# Full-enclosure front-leg prosthesis for dogs

**Who and why**
- Veterinary rehabilitation clinics treat dogs that have lost the right front leg and have no stump, or one too short to hold a cup. These dogs need a leg carried by the chest.
- The clinic scans the dog, fits the leg and adjusts it. The owner puts it on each day.

**Volume and cost**
- 200 a year, each made to one dog's scan.
- Factory cost under 400 dollars, tooling share included.

**Reference dog**
- Up to 20 kg. Chest 195 mm wide; breastbone 260 mm and back 505 mm above the floor.
- The missing foot stood 84 mm right of the midline.

**Loads**
- 6 kg when standing, 430 N at the trot.
- 150 N sideways knock on the foot.
- 5 N m of twist from the floor.
- 130 N pull on any one fastening to the dog.

**Walking**
- Rolls over the ground 25 degrees before and behind upright.
- Gives 4 to 8 mm at 430 N.
- Under 900 g complete.
- Covers no more than 230 mm along the body and leaves the sound front leg free.

**Fitting**
- Height adjustable over at least 12 mm, in steps of 5 mm or less.
- Toe direction adjustable by at least 15 degrees each way.
- Both done at the clinic with hand tools.
- Girth adjustable by 10 mm in or out.
- One person puts it on and takes it off without tools.

**Environment**
- Rain, mud, puddles and sweat; −10 to 40 °C.
- Air must reach the flanks. No hard edge may touch the skin.
- Water must not collect inside.

**Design reasoning**

**What the leg has to carry**

The dog has no stump to drive a joint, so it lays its chest on the leg and vaults over it like a crutch. The upright load is 430 N. Rolled 25 degrees, the same force pushes sideways on the leg with 430 × sin 25° = 182 N. A round foot of 38 mm radius keeps that force through a centre 38 mm above the floor. At a joint 180 mm up, the bending is 182 × 0.142 = 26 N m. The 150 N knock at floor level gives 150 × 0.18 = 27 N m there. These two cases set the bending between chest and foot.

**A bowl under the chest**

A 50 mm sling under a 195 mm chest offers 9,750 mm², or 0.044 MPa at the trot. A bowl from throat to belly offers about 20,000 mm² by estimate, which halves that. I choose the bowl. Its thin wings reach up both sides, because the foot stands 84 mm off the midline and tries to roll the shell round the ribs. A band across the breast stops it sliding back, and the sound leg comes out through an opening behind the band.

A separate strut bolted to the shell at 250 mm would see 182 × 0.212 = 39 N m. Bolts 50 mm apart would then tug nearly 800 N on a wall about 3 mm thick. So the shell grows into a hollow column in one piece, 77 mm across at its base with a 2.8 mm wall. Just above its floor the bending stress is 30 N m over 12,100 mm³, or 2.5 MPa.

**Printing what differs, moulding what repeats**

Every shell follows one scan, so a mould would serve one dog. The cost aim therefore points to printing. Flexible TPU would be kinder to the skin, but it is some twenty times softer than nylon, and the same column would bend that much further. I use sintered PA12, 3.2 mm thick at the breastbone and 2.5 mm in the wings so that they still flex. Vapour polishing closes its pores against sweat.

Nylon is hard, so a 5 mm closed-cell foam cushion lines the bowl. Bought sponge profiles bind the rim and the leg opening. Forming a cushion by hand for each dog costs labour every time. One pressed size, soft enough to follow each shell, serves the cost aim better. A foam pad under the breastbone takes the wear when the dog lies down.

**Getting the dog in**

The rims stand 146 mm apart at the top, measured over the shell's outside, and the chest room is 197 mm wide, so the wings must spread by at least 51 mm. Three 25 mm webbing straps, 42 mm apart, close them over the back. Each is sewn round a steel loop on the left, passes through one on the right and folds back onto hook-and-loop tape. At 130 N the webbing sees 130 / 37.5 = 3.5 MPa. Six folded tabs of coated webbing hold the loops, each on a binding post through the wing.

**Bolting to soft plastic**

Threads in nylon would creep, so a 6 mm aluminium plate slides into the column's floor from behind and takes four M4 screws. Each screw has two disc springs that give about 470 N as set, and follow the nylon as it beds in. That is 10 MPa on the 47 mm² under its washer.

The flange is relieved so that it bears on its rim, between 35 and 60 mm diameter. As set, it tips only at 4 × 470 × 0.030 = 56 N m. Bedding in may leave about 370 N a screw and so 44 N m, still 1.6 times the load. Its far edge then starts to lift at about 15 N m, so it works at every trot. That stays open: to keep it shut at 27 N m, each screw must hold 27 / 0.010 / 4 = 675 N. Stronger springs on wider washers, or a wider flange, must be worked out before release.

**Setting height and toe**

The pylon is a bought carbon tube, 30 mm with a 2 mm wall. The knock bends it at the clamp by 150 × 0.122 = 18 N m, or 16 MPa. Aluminium would also hold, but weighs 51 g against 29 g at the swinging end.

A slit clamp alone could set the height without steps. With one screw its grip is about 3,200 N by estimate; at a wet friction of 0.15 it holds 480 N. Creep leaves about five sevenths of that, or 343 N, which is below the trot's 430 N, and the leg would sink. A second screw stands nearer the slit's closed end, so I count it at half; 343 × 1.5 = 514 N is still too little to spare for a load that comes at every step. So up to four 4 mm spacers stand between the tube and the clamp's floor and carry the weight at 3 to 4 MPa. The clamp is left with twist, pull and bending, and the toe can point anywhere.

The adapter is sintered PA12. Two M4 screws, 14 mm apart, draw the ears of its 4 mm slit together, each through four disc springs. With all spacers in, 36 mm of tube sits in the clamp.

**A foot that is its own spring**

A flat foot would throw the load onto its edge at every step, so the tread is a cylinder. A 10 mm soft sole on a hard block would have to squash by more than half to give 6 mm. Instead the whole foot is microcellular polyurethane, with 46 mm of it under a printed PA12 keel. The keel spreads 430 N over 1,990 mm², or 0.22 MPa. At an assumed modulus of 2.5 MPa that is 4 mm of squeeze, plus the flattening of the round tread; I estimate 5.7 mm in all. One mould serves all dogs, and the weight of the shot sets the stiffness.

An M5 barrel bolt passes through keel and tube. For 5 N m it bears on each tube wall with 5 / 0.028 = 179 N, or 14 MPa. Its screw seats on the barrel and so can't crush the tube.

**Water and air**

The column's outer wall has a window, which also lets the printing powder out. Rain that enters leaves by a 10 × 5 mm drain at the hollow's floor. Vents on both flanks let air to the ribs, and the cushion stops just below them. Nothing is powered, so there are no cables.

**Assembly and service**

The plate goes into the shell first, then pad, cushion and trims are glued. The adapter follows with its four screws, then the clamp's two nuts and screws. Foot, tube and spacers form one leg, which is pushed home, pointed forward and clamped. Loops and tabs then go on the wings, with each strap already sewn round its left loop, and last the straps are drawn through the right loops. At the clinic, one hexagon key frees the leg for changing spacers or turning the toe. Both clamp screws are set again after the first week.

**Check against the brief**

*Loads.* The 430 N trot is met by calculation in the tube, at under 16 MPa where carbon laminate holds hundreds, and in the spacers, keel plate and column. At twice the mean pressure the plate's 8.5 mm overhang sees 3 × 0.43 × 8.5² / 5² = 3.7 MPa, so away from corners all three stay under a tenth of sintered PA12's 48 MPa, with room for fatigue. The backing plate's slot cuts the column's rear wall, which the trot bends; the stress at its square corners must be worked out before release, and the corners rounded if need be. The flange doesn't tip, but its lift has to be cured. Standing puts only 59 N on the leg. The cradle is to be tested, because the foot's offset adds 430 × 0.084 = 36 N m of roll there; the stress where the column joins it must be worked out first. Each leg is to be proof-loaded. The 150 N knock is met in the tube and in the column, where even six times 2.5 MPa at the drain's corners is only 15 MPa; the flange lifts as at the trot. It is to be tested in the foot's foam, in the keel's cup and at the clamp, whose 3 mm mouth takes nearly 900 N from the tube (21 N m over 24 mm). The trot at 25 degrees loads the clamp almost as hard, so it is to be tested there too, once the mouth's stress and fatigue are calculated and its wall thickened if need be. The 130 N strap pull is met in the webbing, which breaks at thousands of newtons, and where the post bears on the wing, at 130 / (5 × 3.4) = 7.6 MPa; the loop, the tab's hole, the sewn seam and the hook-and-loop closure are to be tested.

The 5 N m twist is the weakest point. With one clamp screw I estimate 7 N m as set, about 5 after creep, and slightly less when 30 K warmer, which falls short. With the second counted at half, the clamp holds 7 × 1.5 = 10.5 N m as set and 5 × 1.5 = 7.5 after creep, and slightly less in the heat, until the screws are set again. So the twist is met by estimate, and is to be tested hot and wet.

*Walking.* Roll is met: the tread's arc runs well past 25 degrees each way. Give is estimated at 5.7 mm and is to be tested, since it hangs on the foam's modulus. Mass is planned at 710 g; by estimate the pieces may add up to 800 g without the lining named below, so 900 g isn't shown until all are summed. Length is met at about 207 mm. The sound leg has an opening some 100 mm long; its swing there is to be tried on the dog, and the opening recut if it rubs.

*Fitting.* Height is met, with 16 mm in steps of 4, but the leg is delivered at its longest and can only be shortened from there. Toe direction is met all round, and both are set with hand tools. Girth is met with 15 mm each way. Putting it on alone is to be tested, because the wings must be spread by hand.

*Environment.* Air is met by the vents, and the column drains. The keel's cup has no drain, so water that gets past the bolt would stay there; that is to be tested in puddles. Both ends of the bolt are bedded in sealant, which is renewed whenever the bolt comes out. The rim and the leg opening are covered, but the nylon edges of the vents and of the strap posts' pockets are only rounded to 1 mm, so chafing there is to be tested. They remain hard edges on the skin, so that need is missed. A thin soft lining must cover them before release, with the vents left open. Its material and thickness have to be worked out, and so has the way it wraps each vent's edge, bends with the wings and lets a key reach the posts. The model doesn't have this lining. The temperature range is to be tested along with the clamp.

*Cost.* Not costed, so the 400 dollars is unproven; printing, labour and the tooling share must be priced. Untooled shells, one cushion size, one foot mould, a laser-cut plate and stock fasteners serve the aim.

design.py (build123d, millimetres) builds the pieces and their assembly, and ends with product, the parts list, where each made piece names the folder of its shop programs. Its other words: bodies: what moves as one, the first standing still; joins: how the copies of a body hold; joints: a tree, each at 0 in the pose drawn; after: joints that move first; holds_by: the pair that keeps a setting, or hand, or load; stops: copies that meet at the end of a range; rocks: how it rocks; order: each copy with the way it comes from, and how far; show: about six seconds of the product at work; stands: false if it is held, hung or bolted down; mounted: what a wall, door or bench holds; comes_out: pulls right out; flexes: a piece that bends as the hinge; slings: cloth or cord fast to two bodies; bends: pressed aside as the other moves; in_place: wound, tied or threaded where it sits; limbs: a latch, tab or flap that bends as part of its piece; carries: the load of its use; yearly: how many are made in a year; spec: the ratings, loads, sizes and flows of such a product; drives: what moves each axis; tools: tool points with their payload. Part 1 of 2:

FILE: design.py
"""Full-enclosure prosthesis for a dog's right front leg. The dog faces -y; the origin is on the floor under the pylon."""
import functools
import math

from build123d import *


UPRIGHT = (Align.CENTER, Align.CENTER, Align.MIN)
HANGING = (Align.CENTER, Align.CENTER, Align.MAX)
LEAD_IN = 0.6
PRINT_PLAY = 0.6  # on a diameter or a width
HOLE_PLAY = 0.3  # round a steel piece in a printed hole
M4, M5, M4_CLEAR, M4_PITCH = 4, 5, 4.5, 0.7
M4_WASHER = (4.3, 9, 0.8)  # ISO 7089: bore, outside, thickness
M4_NUT = (7, 2.2)  # square, DIN 562: side, thickness
# Stainless disc spring, 0.85 high when free: pressed to DISC_HEIGHT it gives 470 N, which is 10 MPa under a washer and 14 under the nut
DISC_BORE, DISC_D, DISC_T, DISC_HEIGHT, DISC_LAND = 4.2, 10, 0.6, 0.66, 0.3

# Use: a dog of 20 kg puts 6 kg on the leg when it stands, and 430 N when it trots; then a knock on the foot, a strap's pull and the floor's twist
STANDING_KG, TROT_N, KNOCK_N, STRAP_N, TWIST_NM = 6, 430, 150, 130, 5
ROLL = 30  # degrees each way
WING_FLEX, WING_ROOT, WING_ROOT_TURN = 3, (181, 20, 392), 5  # degrees, and the line that it bends about
WALK_SINK, TROT_SINK, FULL_SINK = 3.3, 5.7, 7.5  # how far the foot gives under 215, 430 and 600 N, upright or rolled

# Pylon: the standard 30 mm prosthetic tube
TUBE_D = 30
TUBE_WALL, TUBE_LENGTH = 2, 107
TUBE_SEAT = TUBE_D + 0.1  # bored for the 30 mm pylon, which slides in by hand

FOOT_HEIGHT, FOOT_WIDTH, FOOT_RADIUS, FOOT_TOP = 86, 50, 38, 39
FOOT_CORNER, FOOT_BEVEL = 6, 3.5
GROOVES, GROOVE_PITCH, GROOVE_R, GROOVE_DEPTH = 12, 16.5, 3.2, 2.2  # pitch in degrees
BOLT_Z, BOLT_POCKET = 75, 12
FOOT_BORE_DEPTH, LIP_BORE, LIP_HEIGHT = 35, TUBE_D - 0.2, 4  # the soft lip keeps water out of the keel
BARREL_D, BARREL_LENGTH, BARREL_HEAD_D, BARREL_HEAD_T, BARREL_THREAD = 6.5, 45, 10, 2, 16
KEEL_D, KEEL_LENGTH, KEEL_WIDTH, KEEL_T, KEEL_CORNER, KEEL_EDGE = 35, 52, 40, 5, 10, 2
GUSSET_T, GUSSET_HEIGHT = 4, 22
TUBE_Z, KEEL_TOP = FOOT_HEIGHT - FOOT_BORE_DEPTH, FOOT_HEIGHT - LIP_HEIGHT

# Adapter
ADAPTER_Z, ADAPTER_HEIGHT, ADAPTER_TURN = 122, 58, -7
MOUTH_R, WAIST_R, FLANGE_R = 18, 22, 30
LUG_REACH, LUG_HEIGHT, LUG_CORNER, LUG_ROOT_R = 31.5, 30, 2, 5  # the wide blend at the root spreads the clamp's pull in unfilled nylon
CLAMP_X, CLAMP_LEVELS, HEAD_SINK = -22, (8, 22), 3.5  # one clamp screw at each level over the mouth
LUG_T, NUT_SINK, CLAMP_LENGTH = 22, 4.5, 20
SCREW_CIRCLE, SCREW_POCKET, FLANGE_T = 48, DISC_D + PRINT_PLAY, 5
# The four screws clamp flange and floor themselves, whatever these print at. Each is drawn two thirds of a turn past snug (0.4 N m over its patch's drag)
# onto two disc springs, whose travel follows the nylon as it beds in. The flange is relieved, so that it bears on its rim
FLANGE_DISCS, FLANGE_RELIEF_D, FLANGE_RELIEF = 2, 35, 0.5
# Scallops: length, radius, distance from the axis, height, lean
FLUTE, NICK = (42, 8, 27.5, 34, 13), (30, 2, 21.6, 21, 9.5)
# The two clamp screws and their nuts draw the ears together until the tube stops them; the slit stays open for retightening. Set to the same torque,
# the clamp holds 10.5 N m of twist and 720 N of pull even when wet, with the upper screw counted at half. Its disc springs follow creep and heat; the tube goes in with carbon grip paste
CLAMP_DISCS, SLIT, SLIT_HEIGHT = 4, 4, 42
CLAMP_LOOSE, CLAMP_OUT = 900, 1440  # the degrees that free the tube, and the screw; the ears stand as printed, with 1.1 of draw to go
SPIGOT_D, SPIGOT_HEIGHT, KEY_D, KEY_X = 20, 3, 4, -21

# Plain spacers between the tube's end and the bore's floor take the dog's weight; the toe points where the clamp is shut
SPACERS, SPACER_T = 4, 4  # the leg comes at full length; the fitter takes spacers out or puts them back, over 16 mm
NEST_D, NEST_DEPTH = TUBE_D - 2 * TUBE_WALL, 2  # each spacer's spigot stands in the tube, or in the spacer under it
TUBE_TOP = TUBE_Z + TUBE_LENGTH
CLAMP_DEPTH = TUBE_TOP + SPACERS * SPACER_T - ADAPTER_Z

# Socket, made to one dog's measure. The left wing mirrors the right one
BASE_Z = ADAPTER_Z + ADAPTER_HEIGHT
MIDLINE = 84
STUMP_Z = 330  # where the chest bears over the pylon
BLEND_R, BASE_R, EDGE_R = 20, 6, 1
WING_WALL, BREAST_WALL, WALL_BLEND_Z, COLUMN_WALL = 2.5, 3.2, (300, 380), 2.8
# Half a section of the ribcage, from spine to breastbone: shares of its half width, and of its height over (+) or under (-) its widest line
RIB = [(0, 1), (0.23, 0.97), (0.45, 0.885), (0.65, 0.75), (0.82, 0.56), (0.94, 0.34), (1, 0.08), (0.985, -0.14), (0.92, -0.34),
       (0.815, -0.53), (0.685, -0.69), (0.535, -0.83), (0.38, -0.94), (0.2, -0.995), (0, -1)]
# Sections along the body: y, half width, z of the breastbone, of the widest line and of the spine
CHEST = [(-100, 26, 328, 366, 402), (-96, 47, 298, 371, 434), (-87, 65, 272, 378, 462), (-72, 81, 256, 385, 484),
         (-50, 93, 251, 390, 498), (-25, 99, 251, 393, 505), (2, 101, 251, 394, 507), (29, 101, 251, 394, 507),
         (56, 101, 251, 394, 507), (83, 101, 252, 394, 507), (110, 101, 255, 394, 507), (137, 101, 260, 394, 507)]
# Sections up the column, whose top runs out inside the chest: z, x from and to, y from and to, fullness (2 is an ellipse)
COLUMN = [(BASE_Z, -38, 39, -38.5, 38.5, 2), (208, -37, 49, -41, 41, 2), (236, -36, 60, -45, 44, 2), (264, -35, 74, -52, 48, 2.05),
          (292, -34.5, 92, -62, 53, 2.1), (320, -34, 110, -73, 58, 2.2), (348, -33.5, 124, -80, 63, 2.35), (376, -32, 130, -79, 67, 2.5),
          (402, -28, 126, -69, 69, 2.7), (426, -17, 110, -50, 65, 2.8), (446, 2, 88, -25, 55, 2.8)]
# The free edge, from the throat round one wing to the belly: distance from the midline, y, z
RIM = [(0, -97, 302), (22, -95, 307), (43, -91, 324), (59, -86, 346), (72, -78, 373), (82, -65, 402), (85, -48, 426), (83, -31, 446),
       (77, -17, 461), (73, -2, 468), (73, 22, 468), (73, 50, 468), (73, 80, 468), (74, 100, 467), (81, 110, 455), (93, 107, 432),
       (101, 102, 398), (96, 90, 355), (82, 88, 318), (58, 90, 282), (30, 92, 258), (0, 93, 253)]
# The opening for the sound leg, likewise
LEG_HOLE = [(35, -46, 259), (36, -64, 267), (46, -73, 287), (59, -75, 312), (73, -69, 342), (88, -52, 370), (98, -18, 382),
            (99, 16, 366), (88, 34, 332), (67, 34, 294), (46, 18, 266), (36, -16, 259)]
# The teardrop window in the column's outer wall: y, z. It runs out as a shallow recess in the cradle
WINDOW = [(24, 447), (-4, 439), (-28, 426), (-50, 407), (-61, 387), (-54, 371), (-32, 371), (-5, 379), (22, 390), (39, 408), (40, 430)]
WINDOW_SINK, BEAD_R, BEAD_SPAN = 0.3, 2, (0.12, 0.95)  # the bead's span in shares of the window's outline
# The seam where the cradle's floor meets the column's wall, from the outer side round the front to the breastbone: x, y, z
FLOOR_SEAM = [(-30, 16, 338), (-34, -15, 342), (-31, -33, 343), (-26, -44, 342), (-18, -55, 336), (-8, -62, 324), (2, -64, 312), (11, -63, 300),
              (29, -57, 276), (47, -53, 259), (56, -48, 254)]
SEAM_R = 1.2
# Vents in the cradle: y, z, length, height, slant
RIGHT_VENTS = [(-35, 395, 29, 23, 35), (16, 409, 29, 19, 15), (5, 378, 32, 19, 0), (-14, 421, 19, 11, 25), (21, 433, 25, 17, 0), (78, 413, 20, 26, 0)]
LEFT_VENTS = [(-22, 416, 24, 20, 0), (14, 420, 24, 22, 0), (48, 412, 22, 24, 0), (78, 413, 20, 26, 0), (66, 372, 22, 26, 0)]

# Backing plate, slid into the column's floor from behind
PLATE_T, PLATE_WIDTH, PLATE_TAIL, PLATE_CORNER, TIP_ROOM, PLATE_ROOF = 6, 46, 36, 7, 2, 2
FLOOR_T, SCREW_LENGTH = 7, 20
DRAIN_WIDTH, DRAIN_HEIGHT, DRAIN_Y = 10, 5, 8  # lets the rain that comes in by the window out on the inner side, clear of the plate's slot
HOLLOW_Z = BASE_Z + FLOOR_T + PLATE_T + TIP_ROOM + PLATE_ROOF

# Chest pad
PAD_Z, PAD_T, PAD_WIDTH, PAD_AT = 250, 5, 46, (MIDLINE + 2, -47)
PAD_LENGTH, PAD_CORNER = 44, 20

# The cushion thins over FEATHER toward the trims, which it meets flush, and toward its top, which is skived to a land
CUSHION_T, CUSHION_EDGE, CUSHION_TOP, FEATHER = 5, 3.1, 358, 18
SKIVE_LAND, SKIVE_ANGLE, SKIVE_DEPTH = 0.8, 82, 9  # the angle is that of the cutter
# The trims' sections: outer wall, nose beyond the nylon's edge, lap over it. The rim's is slim outside, and its nose lies on the line of RIM
LEG_TRIM, RIM_TRIM = (2, 3, 6), (1.5, 2, 4)
TRIM_SLOT, TRIM_LIP, TRIM_JOINT = 2.8, 3, 0.5  # the lip lies on the skin's side

# Straps of 25 mm webbing, and their fittings
STRAP_Y, STRAP_PITCH, STRAPS = 5, 42, 3
WEBBING, WEBBING_T = 25, 1.5
POST_OUT, POST_Z, TAB_LEAN = 87.7, 456, 32  # the middle of a boss's face: from the midline, over the floor, degrees from upright
TAB_LENGTH, TAB_SHOULDER, TAB_WIDTH, TAB_TIP_R = 21, 5, 33, 7.5
WIRE_D, LOOP_SPAN, LOOP_CORNER, LOOP_LEAN = 3, 9, 2.7, 46
CROWN_R, SHOULDER_R, STRAP_SLOPE, STRAP_LEAD = 34, 24, 24, 3
# The boss lifts the tab over the rim's trim. The post's head lies 0.4 under the skin's side; a key holds it while its screw is seated or undone
BOSS_D, BOSS_T, POST_SEAT, POST_POCKET = 15, 4.7, 3.4, 9.6
POST_D, POST_LENGTH, POST_HOLE, POST_HEAD_D, POST_HEAD_T, POST_KEY = 5, 6, 5.4, 9, 2, 3
POST_THREAD, TAB_SCREW_LENGTH, TAB_SCREW_HEAD_T = 5.5, 5, 1.4
DIP_R, DIP_TURN, SEAM_GAP, SEAM_LENGTH = 4, 35, 0.1, 38
JOGGLE_AT, JOGGLE_R, JOGGLE_TURN = 8, 8, 22  # where a tab's inner leaf leaves the outer one, to pass under the loop
HOOK_RUN, LOOP_RUN, TAPE_T = 15, 48, WIRE_D / 2  # how far the tapes reach past the crown
TAB_T = 2 * WEBBING_T + SEAM_GAP
FOLD_R = (WIRE_D + WEBBING_T) / 2
SHOULDER_TURN = 90 - LOOP_LEAN - STRAP_SLOPE

# Places under the socket, and in the adapter's lug
MOUNT = Pos(0, 0, BASE_Z) * Rot(0, 0, ADAPTER_TURN)
ADAPTER_PLACE = MOUNT * Pos(0, 0, -ADAPTER_HEIGHT)
CLAMP_HEADS = [Pos(CLAMP_X, HEAD_SINK - LUG_T / 2, level) * Rot(90, 0, 0) for level in CLAMP_LEVELS]
CLAMP_NUTS = [head * Pos(0, 0, HEAD_SINK + NUT_SINK - LUG_T) * Rot(180, 0, 0) for head in CLAMP_HEADS]

# Places at a strap's right end, x up the dog's side and z out of it: the tab's post, the loop in the tab's fold, and the foot of the strap's straight run
TAB_PLACE = Pos(-POST_OUT, 0, 0) * Rot(0, TAB_LEAN - 90, 0)
LOOP_PLACE = TAB_PLACE * Pos(TAB_LENGTH, 0, TAB_T - WEBBING_T - WIRE_D / 2) * Rot(0, LOOP_LEAN - TAB_LEAN, 0)
RUN_PLACE = LOOP_PLACE * Pos(LOOP_SPAN + STRAP_LEAD, 0, -FOLD_R - SHOULDER_R) * Rot(0, SHOULDER_TURN, 0) * Pos(0, 0, SHOULDER_R)
STRAP_RUN = (-RUN_PLACE.position.X - CROWN_R * math.sin(math.radians(STRAP_SLOPE))) / math.cos(math.radians(STRAP_SLOPE))
# From the crown the strap falls straight onto the left loop's upper bar
CROWN = RUN_PLACE * Pos(STRAP_RUN, 0, -CROWN_R)
LEFT_BAR = (Rot(0, 0, 180) * LOOP_PLACE * Pos(LOOP_SPAN, 0, 0)).position - CROWN.position
LEFT_RUN = math.sqrt(LEFT_BAR.length ** 2 - (CROWN_R - FOLD_R) ** 2)
CROWN_TURN = STRAP_SLOPE + math.degrees(math.atan2(LEFT_BAR.X, LEFT_BAR.Z) - math.atan2(LEFT_RUN, CROWN_R - FOLD_R))
TAIL_PLACE = CROWN * Rot(0, CROWN_TURN, 0) * Pos(HOOK_RUN, 0, CROWN_R + 2 * FOLD_R) * Rot(0, 180, 0)
# The left end folds under, closes up to the strap, and is box-stitched there
DIP_RUN = (2 * FOLD_R - WEBBING_T - SEAM_GAP - 2 * DIP_R * (1 - math.cos(math.radians(DIP_TURN)))) / math.sin(math.radians(DIP_TURN))
# A strap from the tip of its tail to its seam: a straight length, then a radius and the angle that it turns
STRAP_PATH = [(HOOK_RUN, CROWN_R + 2 * FOLD_R, CROWN_TURN), (STRAP_RUN, SHOULDER_R + 2 * FOLD_R, SHOULDER_TURN), (STRAP_LEAD, FOLD_R, 180),
              (STRAP_LEAD, SHOULDER_R, -SHOULDER_TURN), (STRAP_RUN, CROWN_R, -CROWN_TURN),
              (LEFT_RUN, FOLD_R, -180), (STRAP_LEAD, DIP_R, -DIP_TURN), (DIP_RUN, DIP_R, DIP_TURN)]
# A tab likewise, from its inner leaf's tip to its fold
JOGGLE_RUN = (2 * FOLD_R - WEBBING_T - SEAM_GAP - 2 * JOGGLE_R * (1 - math.cos(math.radians(JOGGLE_TURN)))) / math.sin(math.radians(JOGGLE_TURN))
JOGGLE_SPAN = 2 * JOGGLE_R * math.sin(math.radians(JOGGLE_TURN)) + JOGGLE_RUN * math.cos(math.radians(JOGGLE_TURN))
TAB_PATH = [(TAB_TIP_R + JOGGLE_AT, JOGGLE_R, -JOGGLE_TURN), (JOGGLE_RUN, JOGGLE_R, JOGGLE_TURN), (TAB_LENGTH - JOGGLE_AT - JOGGLE_SPAN, FOLD_R, 180)]
LOOP_TAPE_Z, HOOK_TAPE_Z = (WEBBING_T + TAPE_T) / 2, (WEBBING_T + 3 * TAPE_T) / 2  # over the strap's middle


def skin(rings):
    """A smooth solid through closed rings of points."""
    return Solid.make_loft([Wire(Edge.make_spline(r, periodic=True, parameters=list(range(len(r) + 1)))) for r in rings])


def wall_at(z):
    """The cradle is stout at the breastbone and thin in the wings."""
    low, high = WALL_BLEND_Z
    return BREAST_WALL + (WING_WALL - BREAST_WALL) * min(max((z - low) / (high - low), 0), 1)


def chest_rings():
    ring = RIB + [(-across, up) for across, up in RIB[-2:0:-1]]
    return [[Vector(MIDLINE + half * across, y, mid + up * (top - mid if up > 0 else mid - bottom)) for across, up in ring]
            for y, half, bottom, mid, top in CHEST]


@functools.cache
def chest():
    """The outside of the cradle, closed all round."""
    return skin(chest_rings())


@functools.cache
def chest_face():
    return chest().faces().sort_by(SortBy.AREA)[-1]


def on_chest(point):
    """The nearest point of the cradle's outside, and the way out there."""
    spot = chest_face().closest_points(point)[0]
    return spot, chest_face().normal_at(spot)


def flat_ended(rings, front, rear):
    """A solid through rings of points, the first and last of which are laid flat at these y."""
    for end, y in ((0, front), (-1, rear)):
        rings[end] = [Vector(p.X, y, p.Z) for p in rings[end]]
    return skin(rings)


@functools.cache
def within_chest(depth):
    """The body that lies depth(z) under the cradle's outside."""
    rings = [[p - chest_face().normal_at(p) * depth(p.Z) for p in ring] for ring in chest_rings()]
    return flat_ended(rings, CHEST[0][0] + depth(CHEST[0][3]), CHEST[-1][0] - BREAST_WALL)


def column(rows, wall=0):
    """The column's outside or, with a wall, the room within it."""
    rings = []
    for z, x0, x1, y0, y1, fullness in rows:
        ways = [Vector(1, 0).rotate(Axis.Z, angle) for angle in range(0, 360, 15)]
        ways = [w / (abs(w.X) ** fullness + abs(w.Y) ** fullness) ** (1 / fullness) for w in ways]
        rings.append([Vector((x0 + x1) / 2 + ((x1 - x0) / 2 - wall) * w.X, (y0 + y1) / 2 + ((y1 - y0) / 2 - wall) * w.Y, z) for w in ways])
    return skin(rings)


def edge_spots(points, back=0, step=12):
    """Evenly spaced points of the cradle's outside along a closed edge, or so far back from it, each with its way out."""
    line = Edge.make_spline([on_chest(p)[0] for p in points], periodic=True)
    count = round(line.length / step)
    spots = [on_chest(line @ (k / count)) for k in range(count)]
    return [on_chest(spot + out.cross(line % (k / count)) * back) for k, (spot, out) in enumerate(spots)]


def rail(spots, height):
    """The closed line that runs so high over the spots."""
    return Edge.make_spline([p + out * height for p, out in spots], periodic=True, parameters=list(range(len(spots) + 1)))


def rim(back=0):
    """The nylon's edge from the belly round both wings, or a line so far back from it."""
    line = [(MIDLINE + out, y, z) for out, y, z in RIM[::-1]] + [(MIDLINE - out, y, z) for out, y, z in RIM[1:-1]]
    return edge_spots(line, RIM_TRIM[1] + back)


def leg_hole(back=0):
    """The nylon's edge round the sound leg, or a line so far back from it."""
    return edge_spots([(MIDLINE + out, y, z) for out, y, z in LEG_HOLE], back)


def trim_band(spots, reach=6):
    """A band that stands square through the cradle's wall along a closed line."""
    return Face.make_surface_from_curves(rail(spots, -reach), rail(spots, reach))


def trimmed(solid, band):
    """What the band leaves on the column's side."""
    return min(solid.split(band, Keep.ALL), key=lambda s: s.bounding_box().min.Z)


def side_plane(side, y, z):
    """The plane that touches the right (-1) or left (1) wing at y, z."""
    spot = max((hit[0] for hit in chest_face().find_intersection_points(Axis((MIDLINE, y, z), (side, 0, 0)))), key=lambda p: side * p.X)
    out = chest_face().normal_at(spot)
    return Plane(spot, x_dir=Vector(0, 1, 0) - out * out.Y, z_dir=out)


def strap_places():
    """Where each strap's pieces stand: the dog's midline at the height of the posts."""
    return [Pos(MIDLINE, STRAP_Y + k * STRAP_PITCH, POST_Z) for k in range(STRAPS)]


def both_sides(right):
    """The six places of a fitting that sits at right on the right end of a strap."""
    return [strap * Rot(0, 0, turn) * right for strap in strap_places() for turn in (0, 180)]


def screw_circle():
    return PolarLocations(SCREW_CIRCLE / 2, 4, start_angle=45)


def plate_outline(play=0):
    with BuildSketch() as outline:
        with Locations((0, -(PLATE_WIDTH + play) / 2)):
            Rectangle(PLATE_WIDTH + play, 2 * PLATE_TAIL, align=(Align.CENTER, Align.MIN))
        fillet(outline.vertices().group_by(Axis.Y)[0], PLATE_CORNER)
    return outline.sketch


def bead(spots, radius):
    """A round bead along points of the socket's outside, half sunk in it; its ends run out into the wall."""
    depths = [radius + 2 * WINDOW_SINK, *[WINDOW_SINK] * (len(spots) - 2), radius + 2 * WINDOW_SINK]
    path = Edge.make_spline([spot - out * depth for (spot, out), depth in zip(spots, depths)])
    with BuildPart() as cord:
        with BuildSketch(Plane(path @ 0, z_dir=path % 0)):
            Circle(radius)
        sweep(path=path)
    return cord.part


def window_bead(outside, steps=32):
    """The round rim of the window."""
    line = Edge.make_spline([Vector(-MIDLINE, y, z) for y, z in WINDOW], periodic=True).trim(*BEAD_SPAN)
    return bead([outside.find_intersection_points(Axis(line @ (k / steps), (1, 0, 0)))[0] for k in range(steps + 1)], BEAD_R)


def seam_bead(outside, steps=24):
    """The seam across the column."""
    line, spots = Edge.make_spline([Vector(p) for p in FLOOR_SEAM]), []
    for k in range(steps + 1):
        face = outside.faces().sort_by_distance(line @ (k / steps))[0]
        spot = face.closest_points(line @ (k / steps))[0]
        spots.append((spot, face.normal_at(spot)))
    return bead(spots, SEAM_R)


def make_socket():
    """The chest cradle and its hollow column, in one piece."""
    with BuildPart() as hollow:
        add(column(COLUMN[:-1], COLUMN_WALL))
        split(bisect_by=Plane.XY.offset(HOLLOW_Z))
        with BuildSketch(Plane.YZ.offset(-MIDLINE / 2)):
            with BuildLine():
                Spline(*WINDOW, periodic=True)
            make_face()
        extrude(amount=MIDLINE)
        add(within_chest(lambda z: WINDOW_SINK), mode=Mode.SUBTRACT)

    with BuildPart() as socket:
        add(chest())
        add(column(COLUMN))
        fillet(socket.edges(Select.NEW), BLEND_R)
        fillet(socket.edges().sort_by(Axis.Z)[0], BASE_R)

        # flat seat for the chest pad
        with BuildSketch(Plane.XY.offset(PAD_Z)):
            with Locations(PAD_AT):
                RectangleRounded(PAD_WIDTH, PAD_LENGTH, PAD_CORNER)
        extrude(amount=2 * PAD_T)

        window_rim = window_bead(socket.part)
        add(seam_bead(socket.part))
        add(hollow.part.solids().sort_by(SortBy.VOLUME)[-1], mode=Mode.SUBTRACT)
        add(window_rim)
        add(within_chest(wall_at), mode=Mode.SUBTRACT)

        # vents, rounded on the skin's side
        for side, vents in ((-1, RIGHT_VENTS), (1, LEFT_VENTS)):
            for y, z, length, height, slant in vents:
                with BuildSketch(side_plane(side, y, z).offset(WINDOW_SINK)):
                    Ellipse(length / 2, height / 2, rotation=slant)
        extrude(amount=-3 * WING_WALL, mode=Mode.SUBTRACT)
        fillet([e for e in socket.edges(Select.NEW) if chest_face().distance_to(e @ 0.5) > WING_WALL - WINDOW_SINK], EDGE_R)

        # a flat boss for each strap tab, and a pocket for the post's head on the skin's side
        with Locations(*both_sides(TAB_PLACE)):
            Cylinder(BOSS_D / 2, BOSS_T, align=HANGING)
            Cylinder(POST_HOLE / 2, 2 * BOSS_T, mode=Mode.SUBTRACT)
        with Locations(*both_sides(TAB_PLACE * Pos(0, 0, -POST_SEAT))):
            Cylinder(POST_POCKET / 2, BOSS_T, align=HANGING, mode=Mode.SUBTRACT)
        fillet(socket.edges(Select.NEW).filter_by(GeomType.BSPLINE), EDGE_R)

        # the floor: slot for the backing plate, blind holes for the screws, seats for the spigot and the key, and a drain
        with BuildSketch(Plane(MOUNT).offset(FLOOR_T)):
            add(plate_outline(PRINT_PLAY))
        extrude(amount=PLATE_T + PRINT_PLAY, mode=Mode.SUBTRACT)
        with Locations(MOUNT), screw_circle():
            Cone(M4_CLEAR / 2 + LEAD_IN, M4_CLEAR / 2, LEAD_IN, align=UPRIGHT, mode=Mode.SUBTRACT)
            Cylinder(M4_CLEAR / 2, FLOOR_T + PLATE_T + TIP_ROOM, align=UPRIGHT, mode=Mode.SUBTRACT)
        for x, d in ((0, SPIGOT_D + PRINT_PLAY), (KEY_X, KEY_D + PRINT_PLAY)):
            with Locations(MOUNT * Pos(x, 0, 0)):
                Cylinder(d / 2, SPIGOT_HEIGHT + PRINT_PLAY, align=UPRIGHT, mode=Mode.SUBTRACT)
                Cone(d / 2 + LEAD_IN, d / 2, LEAD_IN, align=UPRIGHT, mode=Mode.SUBTRACT)
        with BuildSketch(Plane.YZ):
            with Locations((DRAIN_Y, HOLLOW_Z)):
                RectangleRounded(DRAIN_WIDTH, DRAIN_HEIGHT, EDGE_R, align=(Align.CENTER, Align.MIN))
        extrude(amount=2 * PLATE_TAIL, mode=Mode.SUBTRACT)

        # the opening for the sound leg, then neckline, wing tops and rear edge; both rounded under their trims
        for line in (leg_hole(), rim()):
            add(trimmed(socket.solid(), trim_band(line)), mode=Mode.REPLACE)
            spot, out = line[0]
            cut_face = socket.faces().sort_by_distance(spot - out * EDGE_R)[0]
            fillet([e for e in cut_face.edges() if e.length > 2 * BREAST_WALL], EDGE_R)
    return socket.part


def make_backing_plate():
    """Takes the adapter's four screws; its tail closes the slot."""
    with BuildPart() as plate:
        with BuildSketch():
            add(plate_outline())
            Circle(PLATE_TAIL, mode=Mode.INTERSECT)
            with screw_circle():
                Circle(M4 / 2, mode=Mode.SUBTRACT)
        extrude(amount=PLATE_T)
    return plate.part


def scallop(length, radius, out, height, lean):
    """The lens-shaped body that a flute is cut with, leaning on the cone's +x side."""
    with BuildPart() as lens:
        with BuildSketch(Plane.XZ):
            Ellipse(radius, length / 2)
            split(bisect_by=Plane.YZ)
        revolve(axis=Axis.Z)
    return Pos(out, 0, height) * Rot(0, lean, 0) * lens.part


def make_adapter():
    """Fluted cone with a slit clamp for the 30 mm pylon; z = 0 is its mouth."""
    flute, nick = scallop(*FLUTE), scallop(*NICK)
    seat = ADAPTER_HEIGHT - FLANGE_T
    with BuildPart() as adapter:
        with BuildSketch(Plane.XZ):
            with BuildLine():
                ThreePointArc((MOUTH_R, 0), (WAIST_R, ADAPTER_HEIGHT / 2), (FLANGE_R, ADAPTER_HEIGHT))
                Polyline((FLANGE_R, ADAPTER_HEIGHT), (0, ADAPTER_HEIGHT), (0, 0), (MOUTH_R, 0))
            make_face()
        revolve(axis=Axis.Z)
        with BuildSketch(Plane.YZ) as lug:
            Rectangle(LUG_T, LUG_HEIGHT, align=(Align.CENTER, Align.MIN))
            fillet(lug.vertices().group_by(Axis.Y)[-1], LUG_CORNER)
        extrude(amount=-LUG_REACH)
        fillet([e for e in adapter.edges(Select.NEW) if e.center().Z > LUG_CORNER], LUG_ROOT_R)
        fillet(adapter.faces().sort_by(Axis.X)[0].edges(), LEAD_IN)

        with screw_circle():
            Cylinder(SCREW_POCKET / 2, seat, align=UPRIGHT, mode=Mode.SUBTRACT)
            Cylinder(M4_CLEAR / 2, ADAPTER_HEIGHT, align=UPRIGHT, mode=Mode.SUBTRACT)
        with PolarLocations(0, 4, start_angle=45):
            add(flute, mode=Mode.SUBTRACT)
        with PolarLocations(0, 3, start_angle=-90, angular_range=270):
            add(nick, mode=Mode.SUBTRACT)

        # spigot and key locate it under the socket, on which only the flange's rim bears
        with Locations((0, 0, ADAPTER_HEIGHT)):
            Cylinder(FLANGE_RELIEF_D / 2, FLANGE_RELIEF, align=HANGING, mode=Mode.SUBTRACT)
            Cylinder(SPIGOT_D / 2, FLANGE_RELIEF, align=HANGING)
            Cylinder(SPIGOT_D / 2, SPIGOT_HEIGHT, align=UPRIGHT)
            with Locations((KEY_X, 0)):
                Cylinder(KEY_D / 2, SPIGOT_HEIGHT, align=UPRIGHT)
        chamfer(adapter.edges().group_by(Axis.Z)[-1], LEAD_IN)

        # the bore's floor takes the tube's thrust
        Cylinder(TUBE_SEAT / 2, CLAMP_DEPTH, align=UPRIGHT, mode=Mode.SUBTRACT)
        Cone(TUBE_SEAT / 2 + LEAD_IN, TUBE_SEAT / 2, LEAD_IN, align=UPRIGHT, mode=Mode.SUBTRACT)
        with BuildSketch(Plane.YZ):
            Rectangle(SLIT, SLIT_HEIGHT, align=(Align.CENTER, Align.MIN))
            with Locations((0, SLIT_HEIGHT)):
                Circle(SLIT / 2)
        extrude(amount=-LUG_REACH, mode=Mode.SUBTRACT)

        # each screw's washer and disc springs lie in the front ear; its nut slides into the rear ear from its end, and can't turn there
        with Locations(*CLAMP_HEADS):
            Cylinder(M4_CLEAR / 2, 2 * LUG_T, mode=Mode.SUBTRACT)
            Cylinder(SCREW_POCKET / 2, LUG_T, align=UPRIGHT, mode=Mode.SUBTRACT)
        side, height = (size + PRINT_PLAY for size in M4_NUT)
        for nut in CLAMP_NUTS:
            with BuildSketch(Plane(nut)):
                with Locations((side / 2, 0)):
                    RectangleRounded(LUG_REACH, side, LEAD_IN, align=(Align.MAX, Align.CENTER))
        extrude(amount=height, mode=Mode.SUBTRACT)
    return adapter.part


def make_spacer():
    """A disc that stands on the tube's end, at z = 0, and shuts it; it has a spigot under it, and a nest for the next one's on top."""
    with BuildPart() as spacer:
        Cylinder((NEST_D - PRINT_PLAY) / 2, NEST_DEPTH - PRINT_PLAY, align=HANGING)
        chamfer(spacer.edges().sort_by(Axis.Z)[0], LEAD_IN / 2)
        Cylinder((TUBE_D - PRINT_PLAY) / 2, SPACER_T, align=UPRIGHT)
        with Locations((0, 0, SPACER_T)):
            Cylinder(NEST_D / 2, NEST_DEPTH, align=HANGING, mode=Mode.SUBTRACT)
    return spacer.part


def make_tube():
    """Roll-wrapped carbon tube, with a cross hole for the foot's bolt."""
    with BuildPart() as tube:
        Cylinder(TUBE_D / 2, TUBE_LENGTH, align=UPRIGHT)
        chamfer(tube.edges().filter_by(GeomType.CIRCLE), LEAD_IN)
        Cylinder(TUBE_D / 2 - TUBE_WALL, TUBE_LENGTH, align=UPRIGHT, mode=Mode.SUBTRACT)
        with Locations((0, 0, BOLT_Z - TUBE_Z)):
            Cylinder((BARREL_D + 0.1) / 2, TUBE_D, rotation=(0, 90, 0), mode=Mode.SUBTRACT)
    return tube.part


def foot_outline():
    """The foot from the side: the rocker's circle and two tangents up to the flat top."""
    rise = FOOT_HEIGHT - FOOT_RADIUS
    touch = math.atan2(rise, FOOT_TOP / 2) - math.acos(FOOT_RADIUS / math.hypot(rise, FOOT_TOP / 2))
    y, z = FOOT_RADIUS * math.cos(touch), FOOT_RADIUS * (1 + math.sin(touch))
    with BuildSketch() as outline:
        with BuildLine():
            ThreePointArc((-y, z), (0, 0), (y, z))
            Polyline((y, z), (FOOT_TOP / 2, FOOT_HEIGHT), (-FOOT_TOP / 2, FOOT_HEIGHT), (-y, z))
        make_face()
        fillet(outline.vertices().group_by(Axis.Y)[-1], FOOT_CORNER)
    return outline.sketch


def keel_body():
    """The keel's outside: a plate that bears on the foam, a cup for the tube with a gusset before and behind, and the bolt's bosses."""
    with BuildPart() as body:
        with BuildSketch(Plane.XY.offset(TUBE_Z)):
            RectangleRounded(KEEL_WIDTH, KEEL_LENGTH, KEEL_CORNER)
        extrude(amount=-KEEL_T)
        fillet(body.edges().filter_by(Plane.XY), KEEL_EDGE)
        with BuildSketch(Plane.YZ):
            with Locations((0, TUBE_Z)):
                toe, top = KEEL_LENGTH / 2 - 2 * KEEL_EDGE, KEEL_D / 2 - KEEL_EDGE
                Polygon((-toe, 0), (toe, 0), (top, GUSSET_HEIGHT), (-top, GUSSET_HEIGHT), align=None)
        extrude(amount=GUSSET_T / 2, both=True)
        with Locations((0, 0, TUBE_Z)):
            Cylinder(KEEL_D / 2, KEEL_TOP - TUBE_Z, align=UPRIGHT)
        with Locations((0, 0, BOLT_Z)):
            Cylinder(BOLT_POCKET / 2, BARREL_LENGTH, rotation=(0, 90, 0))
    return body.part


def make_keel():
    """The foot's hard core. The tube stands on its floor; the bolt's screw seats on the barrel, and cannot crush the tube."""
    body = keel_body()
    with BuildPart() as keel:
        add(body)
        with Locations((0, 0, KEEL_TOP)):
            Cylinder(TUBE_SEAT / 2, KEEL_TOP - TUBE_Z, align=HANGING, mode=Mode.SUBTRACT)
            Cone(TUBE_SEAT / 2, TUBE_SEAT / 2 + LEAD_IN, LEAD_IN, align=HANGING, mode=Mode.SUBTRACT)
        with Locations((0, 0, BOLT_Z)):
            Cylinder((BARREL_D + HOLE_PLAY) / 2, BARREL_LENGTH, rotation=(0, 90, 0), mode=Mode.SUBTRACT)
    return keel.part


def foot_blank():
    """The rocker's outside, with its cross ribs and the pockets for the bolt's heads."""
    with BuildPart() as blank:
        with BuildSketch(Plane.YZ):
            add(foot_outline())
        extrude(amount=FOOT_WIDTH / 2, both=True)
        fillet(blank.faces().filter_by(Axis.X).edges(), FOOT_BEVEL)
        with BuildSketch(Plane.YZ):
            with Locations((0, FOOT_RADIUS)):
                with PolarLocations(FOOT_RADIUS + GROOVE_R - GROOVE_DEPTH, GROOVES, -90 - GROOVE_PITCH * (GROOVES - 1) / 2, GROOVE_PITCH * GROOVES):
                    Circle(GROOVE_R)
        extrude(amount=FOOT_WIDTH / 2, both=True, mode=Mode.SUBTRACT)
        for side in (-1, 1):
            with Locations(Pos(side * BARREL_LENGTH / 2, 0, BOLT_Z) * Rot(0, side * 90, 0)):
                Cylinder(BOLT_POCKET / 2, FOOT_WIDTH, align=UPRIGHT, mode=Mode.SUBTRACT)
    return blank.part


def make_foot():
    """Closed rocker under a hard-wearing skin; z = 0 is the keel's top. The foam is the spring: a heavier shot suits it to a heavier dog."""
    blank, keel = foot_blank(), keel_body()
    with BuildPart() as foot:
        with Locations((0, 0, -KEEL_TOP)):
            add(blank)
            add(keel, mode=Mode.SUBTRACT)
        with Locations((0, 0, LIP_HEIGHT)):
            Cylinder(LIP_BORE / 2, LIP_HEIGHT, align=HANGING, mode=Mode.SUBTRACT)
            Cone(LIP_BORE / 2, LIP_BORE / 2 + LEAD_IN, LEAD_IN, align=HANGING, mode=Mode.SUBTRACT)
    return foot.part


def make_chest_pad():
    """Wear pad under the breastbone, for lying down."""
    with BuildPart() as pad:
        with BuildSketch():
            RectangleRounded(PAD_WIDTH, PAD_LENGTH, PAD_CORNER)
        extrude(amount=PAD_T)
    return pad.part


def band(bends, last, thickness, width=WEBBING):
    """A strip which starts along x, takes the bends toward +z, and ends straight."""
    with BuildLine() as path:
        spot, heading = Vector(), 0
        for length, radius, turn in bends:
            run = PolarLine(spot, length, heading)
            spot, heading = JernArc(run @ 1, run % 1, radius, turn) @ 1, heading + turn
        PolarLine(spot, last, heading)
    with BuildPart() as strip:
        with BuildSketch(Plane.YZ):
            Rectangle(width, thickness)
        sweep(path=Plane.XZ * path.wire())
    return strip.part


def cushion_edges():
    """Where the cushion meets the two trims."""
    return rim(RIM_TRIM[2]), leg_hole(LEG_TRIM[2])


def cushion_skive(steps=60):
    """The funnel that the cushion's top edge is skived to."""
    mouth = section(within_chest(wall_at), Plane.XY.offset(CUSHION_TOP)).face()
    line, slope = mouth.outer_wire(), math.tan(math.radians(SKIVE_ANGLE / 2))
    spots = [(line @ (k / steps), mouth.normal_at().cross(line % (k / steps))) for k in range(steps)]
    return skin([[spot + inward * (SKIVE_LAND + drop * slope) - Vector(0, 0, drop) for spot, inward in spots] for drop in (SKIVE_DEPTH, -LEAD_IN)])


def cushion_blank(skived, around=96, along=40):
    """The cushion's skin side and outline, as pressed or as skived, with stock on its back that reaches through the cradle's wall."""
    edges = cushion_edges()
    lines = [[tuple(p) for p in rail(spots, -BREAST_WALL).positions(deflection=0.01)] for spots in edges]
    wall = within_chest(wall_at).faces().sort_by(SortBy.AREA)[-1]

    def skin_side(u, v):
        spot = wall.position_at(u, v)
        here = tuple(spot)
        gaps = [abs(CUSHION_TOP - spot.Z), *(min(math.dist(here, p) for p in line) for line in lines)]
        full = math.prod(math.sin(math.pi / 2 * min(gap / FEATHER, 1)) ** 2 for gap in gaps)
        return spot - wall.normal_at(u, v) * (CUSHION_EDGE + (CUSHION_T - CUSHION_EDGE) * full)

    rings = [[skin_side(i / around, k / along) for i in range(around)] for k in range(along + 1)]
    dog = flat_ended(rings, wall.position_at(0, 0).Y + CUSHION_EDGE, wall.position_at(0, 1).Y - CUSHION_EDGE)
    rooms = [dog, cushion_skive()] if skived else [dog]
    with BuildPart() as blank:
        add(chest())
        for room in rooms:
            add(room, mode=Mode.SUBTRACT)
        split(bisect_by=Plane.XY.offset(CUSHION_TOP), keep=Keep.BOTTOM)
        for spots in edges:
            add(trimmed(blank.solid(), trim_band(spots, BREAST_WALL + CUSHION_T)), mode=Mode.REPLACE)
    return blank.part


def make_cushion():
    """Closed-cell foam, stuck into the whole bowl from throat to belly: under the breastbone, the stump and the ribs."""
    blank, room = cushion_blank(skived=True), within_chest(wall_at)
    with BuildPart() as cushion:
        add(blank)
        add(room, mode=Mode.INTERSECT)
    return cushion.part


def make_trim(spots, wall, nose, lap):
    """Soft U-profile on a free edge of the cradle; its ends butt."""
    outer = rail(spots, 0)
    last = 1 - TRIM_JOINT / outer.length
    with BuildPart() as trim:
        for k in range(len(spots) + 1):
            spot, along = outer @ (last * k / len(spots)), outer % (last * k / len(spots))
            out = on_chest(spot)[1]
            with BuildSketch(Plane(spot - out * wall_at(spot.Z) / 2, x_dir=out.cross(along), z_dir=along)):
                with Locations((-nose, (wall - TRIM_LIP) / 2)):
                    RectangleRounded(nose + lap, TRIM_SLOT + wall + TRIM_LIP, wall - LEAD_IN / 2, align=(Align.MIN, Align.CENTER))
                Rectangle(lap, TRIM_SLOT, align=(Align.MIN, Align.CENTER), mode=Mode.SUBTRACT)
        loft()
    return trim.part


def tab_leaf(extra=0):
    """One leaf of a tab, from the post at the origin up to the fold; extra is what a joggle takes up."""
    with BuildSketch() as leaf:
        length = TAB_LENGTH + extra
        reach, half = length - TAB_SHOULDER, TAB_WIDTH / 2
        touch = math.atan2(half, reach) + math.acos(TAB_TIP_R / math.hypot(half, reach))
        x, y = TAB_TIP_R * math.cos(touch), TAB_TIP_R * math.sin(touch)
        with BuildLine():
            ThreePointArc((x, y), (-TAB_TIP_R, 0), (x, -y))
            Polyline((x, -y), (reach, -half), (length, -WEBBING / 2), (length, WEBBING / 2), (reach, half), (x, y))
        make_face()
        Circle(POST_HOLE / 2, mode=Mode.SUBTRACT)
    return leaf.sketch


def make_tab():
    """Coated webbing, folded round a loop; both leaves lie on the wing's boss, at z = 0."""
    strip = band(TAB_PATH, TAB_LENGTH + TAB_TIP_R, WEBBING_T, TAB_WIDTH + WEBBING_T)
    with BuildPart() as tab:
        with BuildSketch():
            add(tab_leaf())
            with Locations((TAB_LENGTH, 0)):
                Rectangle(2 * FOLD_R, WEBBING, align=(Align.MIN, Align.CENTER))
        extrude(amount=2 * TAB_T, both=True)
        with Locations((-TAB_TIP_R, 0, WEBBING_T / 2)):
            add(strip, mode=Mode.INTERSECT)
    return tab.part


def make_strap():
    """Webbing over the back: sewn round the left loop, drawn through the right one and folded back onto hook-and-loop tape."""
    return band(STRAP_PATH, SEAM_LENGTH, WEBBING_T)


def make_tape(height, run):
    """Hook or loop tape, lying over the crown. They overlap by 90 mm, and let the girth out or in by 15."""
    return band([(STRAP_RUN, CROWN_R + height, -CROWN_TURN)], run, TAPE_T)


def make_loop():
    """Welded rectangular loop for 25 mm webbing; its lower bar lies on the y axis."""
    with BuildPart() as loop:
        with BuildSketch(mode=Mode.PRIVATE) as line:
            RectangleRounded(LOOP_SPAN, WEBBING + 2 * WIRE_D, LOOP_CORNER, align=(Align.MIN, Align.CENTER))
        with BuildSketch(Plane.XZ):
            Circle(WIRE_D / 2)
        sweep(path=line.wire())
    return loop.part


def make_cap_screw(d, length, head_d, key):
    """ISO 4762."""
    with BuildPart() as screw:
        Cylinder(head_d / 2, d, align=UPRIGHT)
        chamfer(screw.edges().sort_by(Axis.Z)[-1], d / 10)
        Cylinder(d / 2, length, align=HANGING)
        with BuildSketch(Plane.XY.offset(d)):
            RegularPolygon(key / 2, 6, major_radius=False)
        extrude(amount=-0.55 * d, mode=Mode.SUBTRACT)
    return screw.part


def make_button_screw(d, length, head_d, head_t, key):
    """ISO 7380, and the low head of a binding screw."""
    with BuildPart() as screw:
        with BuildSketch(Plane.XZ):
            with BuildLine():
                Polyline((0.2 * head_d, head_t), (0, head_t), (0, -length), (d / 2, -length), (d / 2, 0), (head_d / 2, 0), (head_d / 2, 0.15 * head_t))
                RadiusArc((0.2 * head_d, head_t), (head_d / 2, 0.15 * head_t), 0.6 * head_d)
            make_face()
        revolve(axis=Axis.Z)
        with BuildSketch(Plane.XY.offset(head_t)):
            RegularPolygon(key / 2, 6, major_radius=False)
        extrude(amount=-0.7 * head_t, mode=Mode.SUBTRACT)
    return screw.part


def make_binding_post(d, length, head_d, head_t, thread, depth, key):
    """A flat-headed barrel, tapped from its end, with a hexagon socket in its head."""
    with BuildPart() as post:
        Cylinder(head_d / 2, head_t, align=UPRIGHT)
        fillet(post.edges().sort_by(Axis.Z)[-1], 0.6 * head_t)
        Cylinder(d / 2, length, align=HANGING)
        with Locations((0, 0, -length)):
            Cylinder(thread / 2, depth, align=UPRIGHT, mode=Mode.SUBTRACT)
        with BuildSketch():
            RegularPolygon(key / 2, 6, major_radius=False)
        extrude(amount=head_t, mode=Mode.SUBTRACT)
    return post.part


def make_washer(bore, outside, height):
    """ISO 7089."""
    with BuildPart() as washer:
        Cylinder(outside / 2, height, align=UPRIGHT)
        Cylinder(bore / 2, height, align=UPRIGHT, mode=Mode.SUBTRACT)
    return washer.part


def make_square_nut(side, height):
    """DIN 562."""
    with BuildPart() as nut:
        Box(side, side, height, align=UPRIGHT)
        Cylinder(M4 / 2, height, align=UPRIGHT, mode=Mode.SUBTRACT)
    return nut.part


def make_disc_spring():
    """As fitted: its inner edge stands on z = 0, and its rim is up."""
    inner, outer, cone = DISC_BORE / 2, DISC_D / 2, DISC_HEIGHT - DISC_T
    with BuildPart() as disc:
        with BuildSketch(Plane.XZ):
            Polygon((inner, 0), (inner + DISC_LAND, 0), (outer, cone), (outer, DISC_HEIGHT), (outer - DISC_LAND, DISC_HEIGHT), (inner, DISC_T), align=None)
        revolve(axis=Axis.Z)
    return disc.part


def disc_stack(count):
    """The places of disc springs on a washer, in pairs rim to rim."""
    return [Pos(0, 0, M4_WASHER[2] + (k + k % 2) * DISC_HEIGHT) * Rot(180 * (k % 2), 0, 0) for k in range(count)]


def on_discs(count):
    """The place of the screw on such a stack."""
    return Pos(0, 0, M4_WASHER[2] + count * DISC_HEIGHT)

if __name__ == "__main__":
    spacer, tab, loop, strap = make_spacer(), make_tab(), make_loop(), make_strap()
    washer, disc = make_washer(*M4_WASHER), make_disc_spring()
    loop_tape, hook_tape = make_tape(LOOP_TAPE_Z, LOOP_RUN), make_tape(HOOK_TAPE_Z, HOOK_RUN)
    adapter_screw = make_cap_screw(M4, SCREW_LENGTH, 7, 3)
    clamp_nut, clamp_screw = make_square_nut(*M4_NUT), make_button_screw(M4, CLAMP_LENGTH, 7.6, 2.2, 2.5)
    tab_post = make_binding_post(POST_D, POST_LENGTH, POST_HEAD_D, POST_HEAD_T, M4, POST_THREAD, POST_KEY)
    tab_screw = make_button_screw(M4, TAB_SCREW_LENGTH, POST_HEAD_D, TAB_SCREW_HEAD_T, 2.5)
    under_flange = [MOUNT * spot * Pos(0, 0, -FLANGE_T) * Rot(180, 0, 0) for spot in screw_circle().local_locations]
    assembly = Compound(children=[
        Location() * make_socket(),  # Socket-1
        Pos(*PAD_AT, PAD_Z - PAD_T) * make_chest_pad(),  # Chest pad-1
        Location() * make_cushion(),  # Cradle cushion-1
        Location() * make_trim(leg_hole(), *LEG_TRIM),  # Edge trim-1
        Location() * make_trim(rim(), *RIM_TRIM),  # Rim trim-1
        MOUNT * Pos(0, 0, FLOOR_T) * make_backing_plate(),  # Backing plate-1
        ADAPTER_PLACE * make_adapter(),  # Adapter-1
        *[place * washer for place in under_flange],  # Adapter washer
        *[place * level * disc for place in under_flange for level in disc_stack(FLANGE_DISCS)],  # Disc spring
        *[place * on_discs(FLANGE_DISCS) * adapter_screw for place in under_flange],  # Adapter screw
        *[ADAPTER_PLACE * place * clamp_nut for place in CLAMP_NUTS],  # Clamp nut
        *[ADAPTER_PLACE * place * washer for place in CLAMP_HEADS],  # Clamp washer
        *[ADAPTER_PLACE * place * level * disc for place in CLAMP_HEADS for level in disc_stack(CLAMP_DISCS)],  # Disc spring
        *[ADAPTER_PLACE * place * on_discs(CLAMP_DISCS) * clamp_screw for place in CLAMP_HEADS],  # Clamp screw
        Pos(0, 0, TUBE_Z) * make_tube(),  # Pylon tube-1
        *[Pos(0, 0, TUBE_TOP + k * SPACER_T) * spacer for k in range(SPACERS)],  # Spacer
        Pos(0, 0, KEEL_TOP) * make_foot(),  # Foot-1
        Location() * make_keel(),  # Foot keel-1
        Pos(BARREL_LENGTH / 2, 0, BOLT_Z) * Rot(0, 90, 0) * make_binding_post(BARREL_D, BARREL_LENGTH, BARREL_HEAD_D, BARREL_HEAD_T, M5, BARREL_THREAD, 3),  # Foot barrel nut-1
        Pos(-BARREL_LENGTH / 2, 0, BOLT_Z) * Rot(0, -90, 0) * make_button_screw(M5, 12, 9.5, 2.75, 3),  # Foot screw-1
        *[place * tab for place in both_sides(TAB_PLACE)],  # Strap tab
        *[place * tab_post for place in both_sides(TAB_PLACE * Rot(180, 0, 0) * Pos(0, 0, POST_SEAT))],  # Tab post
        *[place * tab_screw for place in both_sides(TAB_PLACE * Pos(0, 0, TAB_T))],  # Tab screw
        *[place * loop for place in both_sides(LOOP_PLACE)],  # Strap loop
        *[place * TAIL_PLACE * strap for place in strap_places()],  # Strap
        *[place * RUN_PLACE * Pos(0, 0, LOOP_TAPE_Z) * loop_tape for place in strap_places()],  # Loop tape
        *[place * RUN_PLACE * Pos(0, 0, HOOK_TAPE_Z) * hook_tape for place in strap_places()],  # Hook tape
    ])


def way(place, axis="z_dir", sign=1):
    """The direction of one of a place's axes."""
    return [round(sign * v, 5) for v in getattr(Plane(place), axis)]


def sprung_screw(screw, discs, washer, tip):
    """The steps that stack a screw's disc springs and washer on it, from its tip."""
    return {"group": f"{screw} set", "steps": [{"put": [screw]}, *[{"put": [ring], "from": tip, "travel": 25} for ring in (*discs[::-1], washer)]]}


ENDS = list(enumerate(both_sides(TAB_PLACE), 1))
CLAMPS = [ADAPTER_PLACE * head for head in CLAMP_HEADS]
BACK = range(1, STRAPS + 1)
SCREWS = range(1, 5)
RINGS = [f"Spacer-{k + 1}" for k in range(SPACERS)]
DISCS = [f"Disc spring-{k + 1}" for k in range(len(SCREWS) * FLANGE_DISCS + len(CLAMPS) * CLAMP_DISCS)]
PADDING = ["Chest pad-1", "Cradle cushion-1", "Edge trim-1", "Rim trim-1"]
ORANGE, WHITE, BLACK, IVORY = "#ff7a3c plastic", "#f2f0ec plastic", "#232226 plastic", "#d6cbb2 plastic"

product = {
    "name": "Full-enclosure dog leg prosthesis",
    "yearly": 200,
    "pieces": {
        "Socket": {"folder": "socket", "material": "PA12", "finish": IVORY},
        # A fitter would heat-form and skive it from sheet. Here it is pressed to shape, in one size that is soft enough to follow each dog's socket
        "Cradle cushion": {"folder": "cradle_cushion", "material": "foam", "finish": IVORY},
        "Edge trim": {"bought": "neoprene sponge U-profile edge trim 9 x 8, one thick lip, for 3 mm", "material": "foam", "finish": IVORY, "grams": 8},
        "Rim trim": {"bought": "neoprene sponge U-profile edge trim 6 x 7, one thick lip, for 3 mm", "material": "foam", "finish": IVORY, "grams": 15},
        "Chest pad": {"folder": "chest_pad", "material": "foam", "finish": ORANGE},
        "Backing plate": {"folder": "backing_plate", "material": "aluminium 6061-T6", "finish": "aluminium",
                          "threads": [{"male": False, "d": M4, "pitch": M4_PITCH, "from": [p.position.X, p.position.Y, 0], "to": [p.position.X, p.position.Y, PLATE_T]} for p in screw_circle().local_locations]},
        "Adapter": {"folder": "adapter", "material": "PA12", "finish": BLACK},
        "Spacer": {"folder": "spacer", "material": "PA12", "finish": BLACK},
        # Integral-skin microcellular polyurethane, as for shoe soles and prosthetic feet: 0.45 g/cm3 (93 g), modulus 2.5 MPa
        "Foot": {"folder": "foot", "material": "foam", "finish": ORANGE},
        "Foot keel": {"folder": "foot_keel", "material": "PA12", "finish": ORANGE},
        # Woven polyester webbing, coated for the tabs
        "Strap tab": {"folder": "strap_tab", "material": "fabric", "finish": WHITE},
        "Strap": {"folder": "strap", "material": "fabric", "finish": WHITE},
        # Only the plain tube is bought: the maker cuts it wet, chamfers it and drills it across
        "Pylon tube": {"bought": "carbon-fibre pylon tube 30 x 2 x 107", "material": "carbon fibre", "finish": "#1c1a1d plastic", "grams": 29},
        # Each step shakes the screws, so all have a nylon locking patch on their threads
        "Adapter screw": {"bought": "ISO4762 M4x20", "material": "stainless steel 304", "finish": "blackened steel"},
        "Adapter washer": {"bought": "ISO7089 M4", "material": "stainless steel 304", "finish": "blackened steel"},
        "Disc spring": {"bought": "disc spring 10 x 4.2 x 0.6, free height 0.85", "material": "stainless spring steel 301", "finish": "blackened steel", "grams": 0.3},
        "Clamp screw": {"bought": "ISO7380 M4x20", "material": "stainless steel 304", "finish": "stainless steel"},
        "Clamp washer": {"bought": "ISO7089 M4", "material": "stainless steel 304", "finish": "blackened steel"},
        "Clamp nut": {"bought": "square nut DIN 562 M4", "material": "stainless steel 304", "finish": "stainless steel", "grams": 0.6,
                      "threads": [{"male": False, "d": M4, "pitch": M4_PITCH, "from": [0, 0, 0], "to": [0, 0, M4_NUT[1]]}]},
        "Foot screw": {"bought": "ISO7380 M5x12", "material": "stainless steel 304", "finish": "stainless steel"},
        "Foot barrel nut": {"bought": "binding barrel M5, 6.5 x 45", "material": "stainless steel 304", "finish": "stainless steel", "grams": 10,
                            "threads": [{"male": False, "d": M5, "pitch": 0.8, "from": [0, 0, -BARREL_LENGTH], "to": [0, 0, BARREL_THREAD - BARREL_LENGTH]}]},
        "Tab post": {"bought": "binding post M4, 5 x 6, hexagon socket 3", "material": "stainless steel 304", "finish": "stainless steel", "grams": 1.3,
                     "threads": [{"male": False, "d": M4, "pitch": M4_PITCH, "from": [0, 0, -POST_LENGTH], "to": [0, 0, POST_THREAD - POST_LENGTH]}]},
        "Tab screw": {"bought": "binding screw M4 x 5, white head", "material": "stainless steel 304", "finish": "white paint", "grams": 1,
                      "threads": [{"male": True, "d": M4, "pitch": M4_PITCH, "from": [0, 0, 0], "to": [0, 0, -TAB_SCREW_LENGTH]}]},
        "Strap loop": {"bought": "welded rectangular webbing loop 25 x 3", "material": "stainless steel 304", "finish": "stainless steel", "grams": 4},
        "Loop tape": {"bought": "sew-on loop tape 25 mm", "material": "fabric", "finish": WHITE, "grams": 1.2},
        "Hook tape": {"bought": "sew-on hook tape 25 mm", "material": "fabric", "finish": WHITE, "grams": 0.9},
    },
    "bodies": {
        "foot": ["Foot-1"],
        "pylon": ["Pylon tube-1", *RINGS, "Foot keel-1", "Foot barrel nut-1", "Foot screw-1"],
        "socket": ["Socket-1", *PADDING, "Backing plate-1", "Adapter-1", "Clamp nut-1", "Clamp nut-2", "Clamp washer-1", "Clamp washer-2", *DISCS,
                   *[f"Adapter {name}-{k}" for name in ("washer", "screw") for k in SCREWS],
                   *[f"{name}-{k}" for name in ("Strap tab", "Tab post", "Tab screw", "Strap loop") for k, _ in ENDS],
                   *[f"{name}-{k}" for name in ("Strap", "Loop tape", "Hook tape") for k in BACK]],
        "clamp screw": ["Clamp screw-1"],
        "upper clamp screw": ["Clamp screw-2"],
    },
    "joins": [*[[soft, "Socket-1", "glue"] for soft in PADDING],
              ["Foot-1", "Foot keel-1", "overmould"],
              *[[upper, lower, "rests"] for upper, lower in zip(RINGS, ["Pylon tube-1", *RINGS])],
              # Nothing is knotted: each end is folded round a bar, and shut by the tab's post, the left seam or the hook-and-loop tape
              *[[webbing, f"Strap loop-{k}", "tie"] for k, _ in ENDS for webbing in (f"Strap tab-{k}", f"Strap-{(k + 1) // 2}")],
              *[[f"{tape} tape-{k}", f"Strap-{k}", "sew"] for k in BACK for tape in ("Loop", "Hook")]],
    "joints": [
        {"name": "foot spring", "type": "slide", "on": "foot", "moves": "pylon", "at": [0, 0, TUBE_Z - KEEL_T], "axis": [0, 0, -1], "range": [0, FULL_SINK], "flexes": "Foot-1"},
        {"name": "fitting", "type": "turn-slide", "on": "pylon", "moves": "socket", "at": [0, 0, ADAPTER_Z], "axis": [0, 0, 1], "range": [0, CLAMP_DEPTH],
         "after": {"clamp": CLAMP_LOOSE, "upper clamp": CLAMP_LOOSE}, "comes_out": True, "holds_by": ["Adapter-1", "Pylon tube-1"]},
        *[{"name": name, "type": "screw", "on": "socket", "moves": f"{name} screw", "at": list(place.position), "axis": way(place), "pitch": M4_PITCH, "range": [0, CLAMP_OUT],
           "comes_out": True} for name, place in zip(("clamp", "upper clamp"), CLAMPS)],
    ],
    "drives": [],  # passive: the dog moves it
    "stops": [{"joint": "fitting.slide", "at": 0, "between": [RINGS[-1], "Adapter-1"]}],
    # It rolls over its foot like a crutch, and only the dog keeps it upright
    "rocks": {"axis": [1, 0, 0], "centre": [0, 0, FOOT_RADIUS], "range": [-ROLL, ROLL]},
    # The whole left side bends, not one line of it, and the right a little. It follows the ribs as far as the straps let it;
    # with the straps undone, 9 N spreads the wings by the 52 mm that the chest needs to go in
    "limbs": [{"name": "wing flex", "of": "Socket-1", "box": [[MIDLINE, CHEST[0][0], WING_ROOT[2]], [3 * MIDLINE, CHEST[-1][0], CHEST[-1][-1]]],
               "at": WING_ROOT, "axis": way(Rot(0, 0, -WING_ROOT_TURN), "y_dir", -1), "range": [0, WING_FLEX],
               "with": [f"{name}-{2 * k}" for k in BACK for name in ("Strap tab", "Tab post", "Tab screw", "Strap loop")]}],
    "slings": [[f"Strap-{k}", "socket", "wing flex"] for k in BACK],
    "bends": [["Rim trim-1", "wing flex"]],  # the sponge trim bends with the wing that it is stuck to
    "stands": False,
    "mounted": ["Socket-1"],  # it is strapped to the dog's chest, not bolted down, and the floor pushes up on the foot
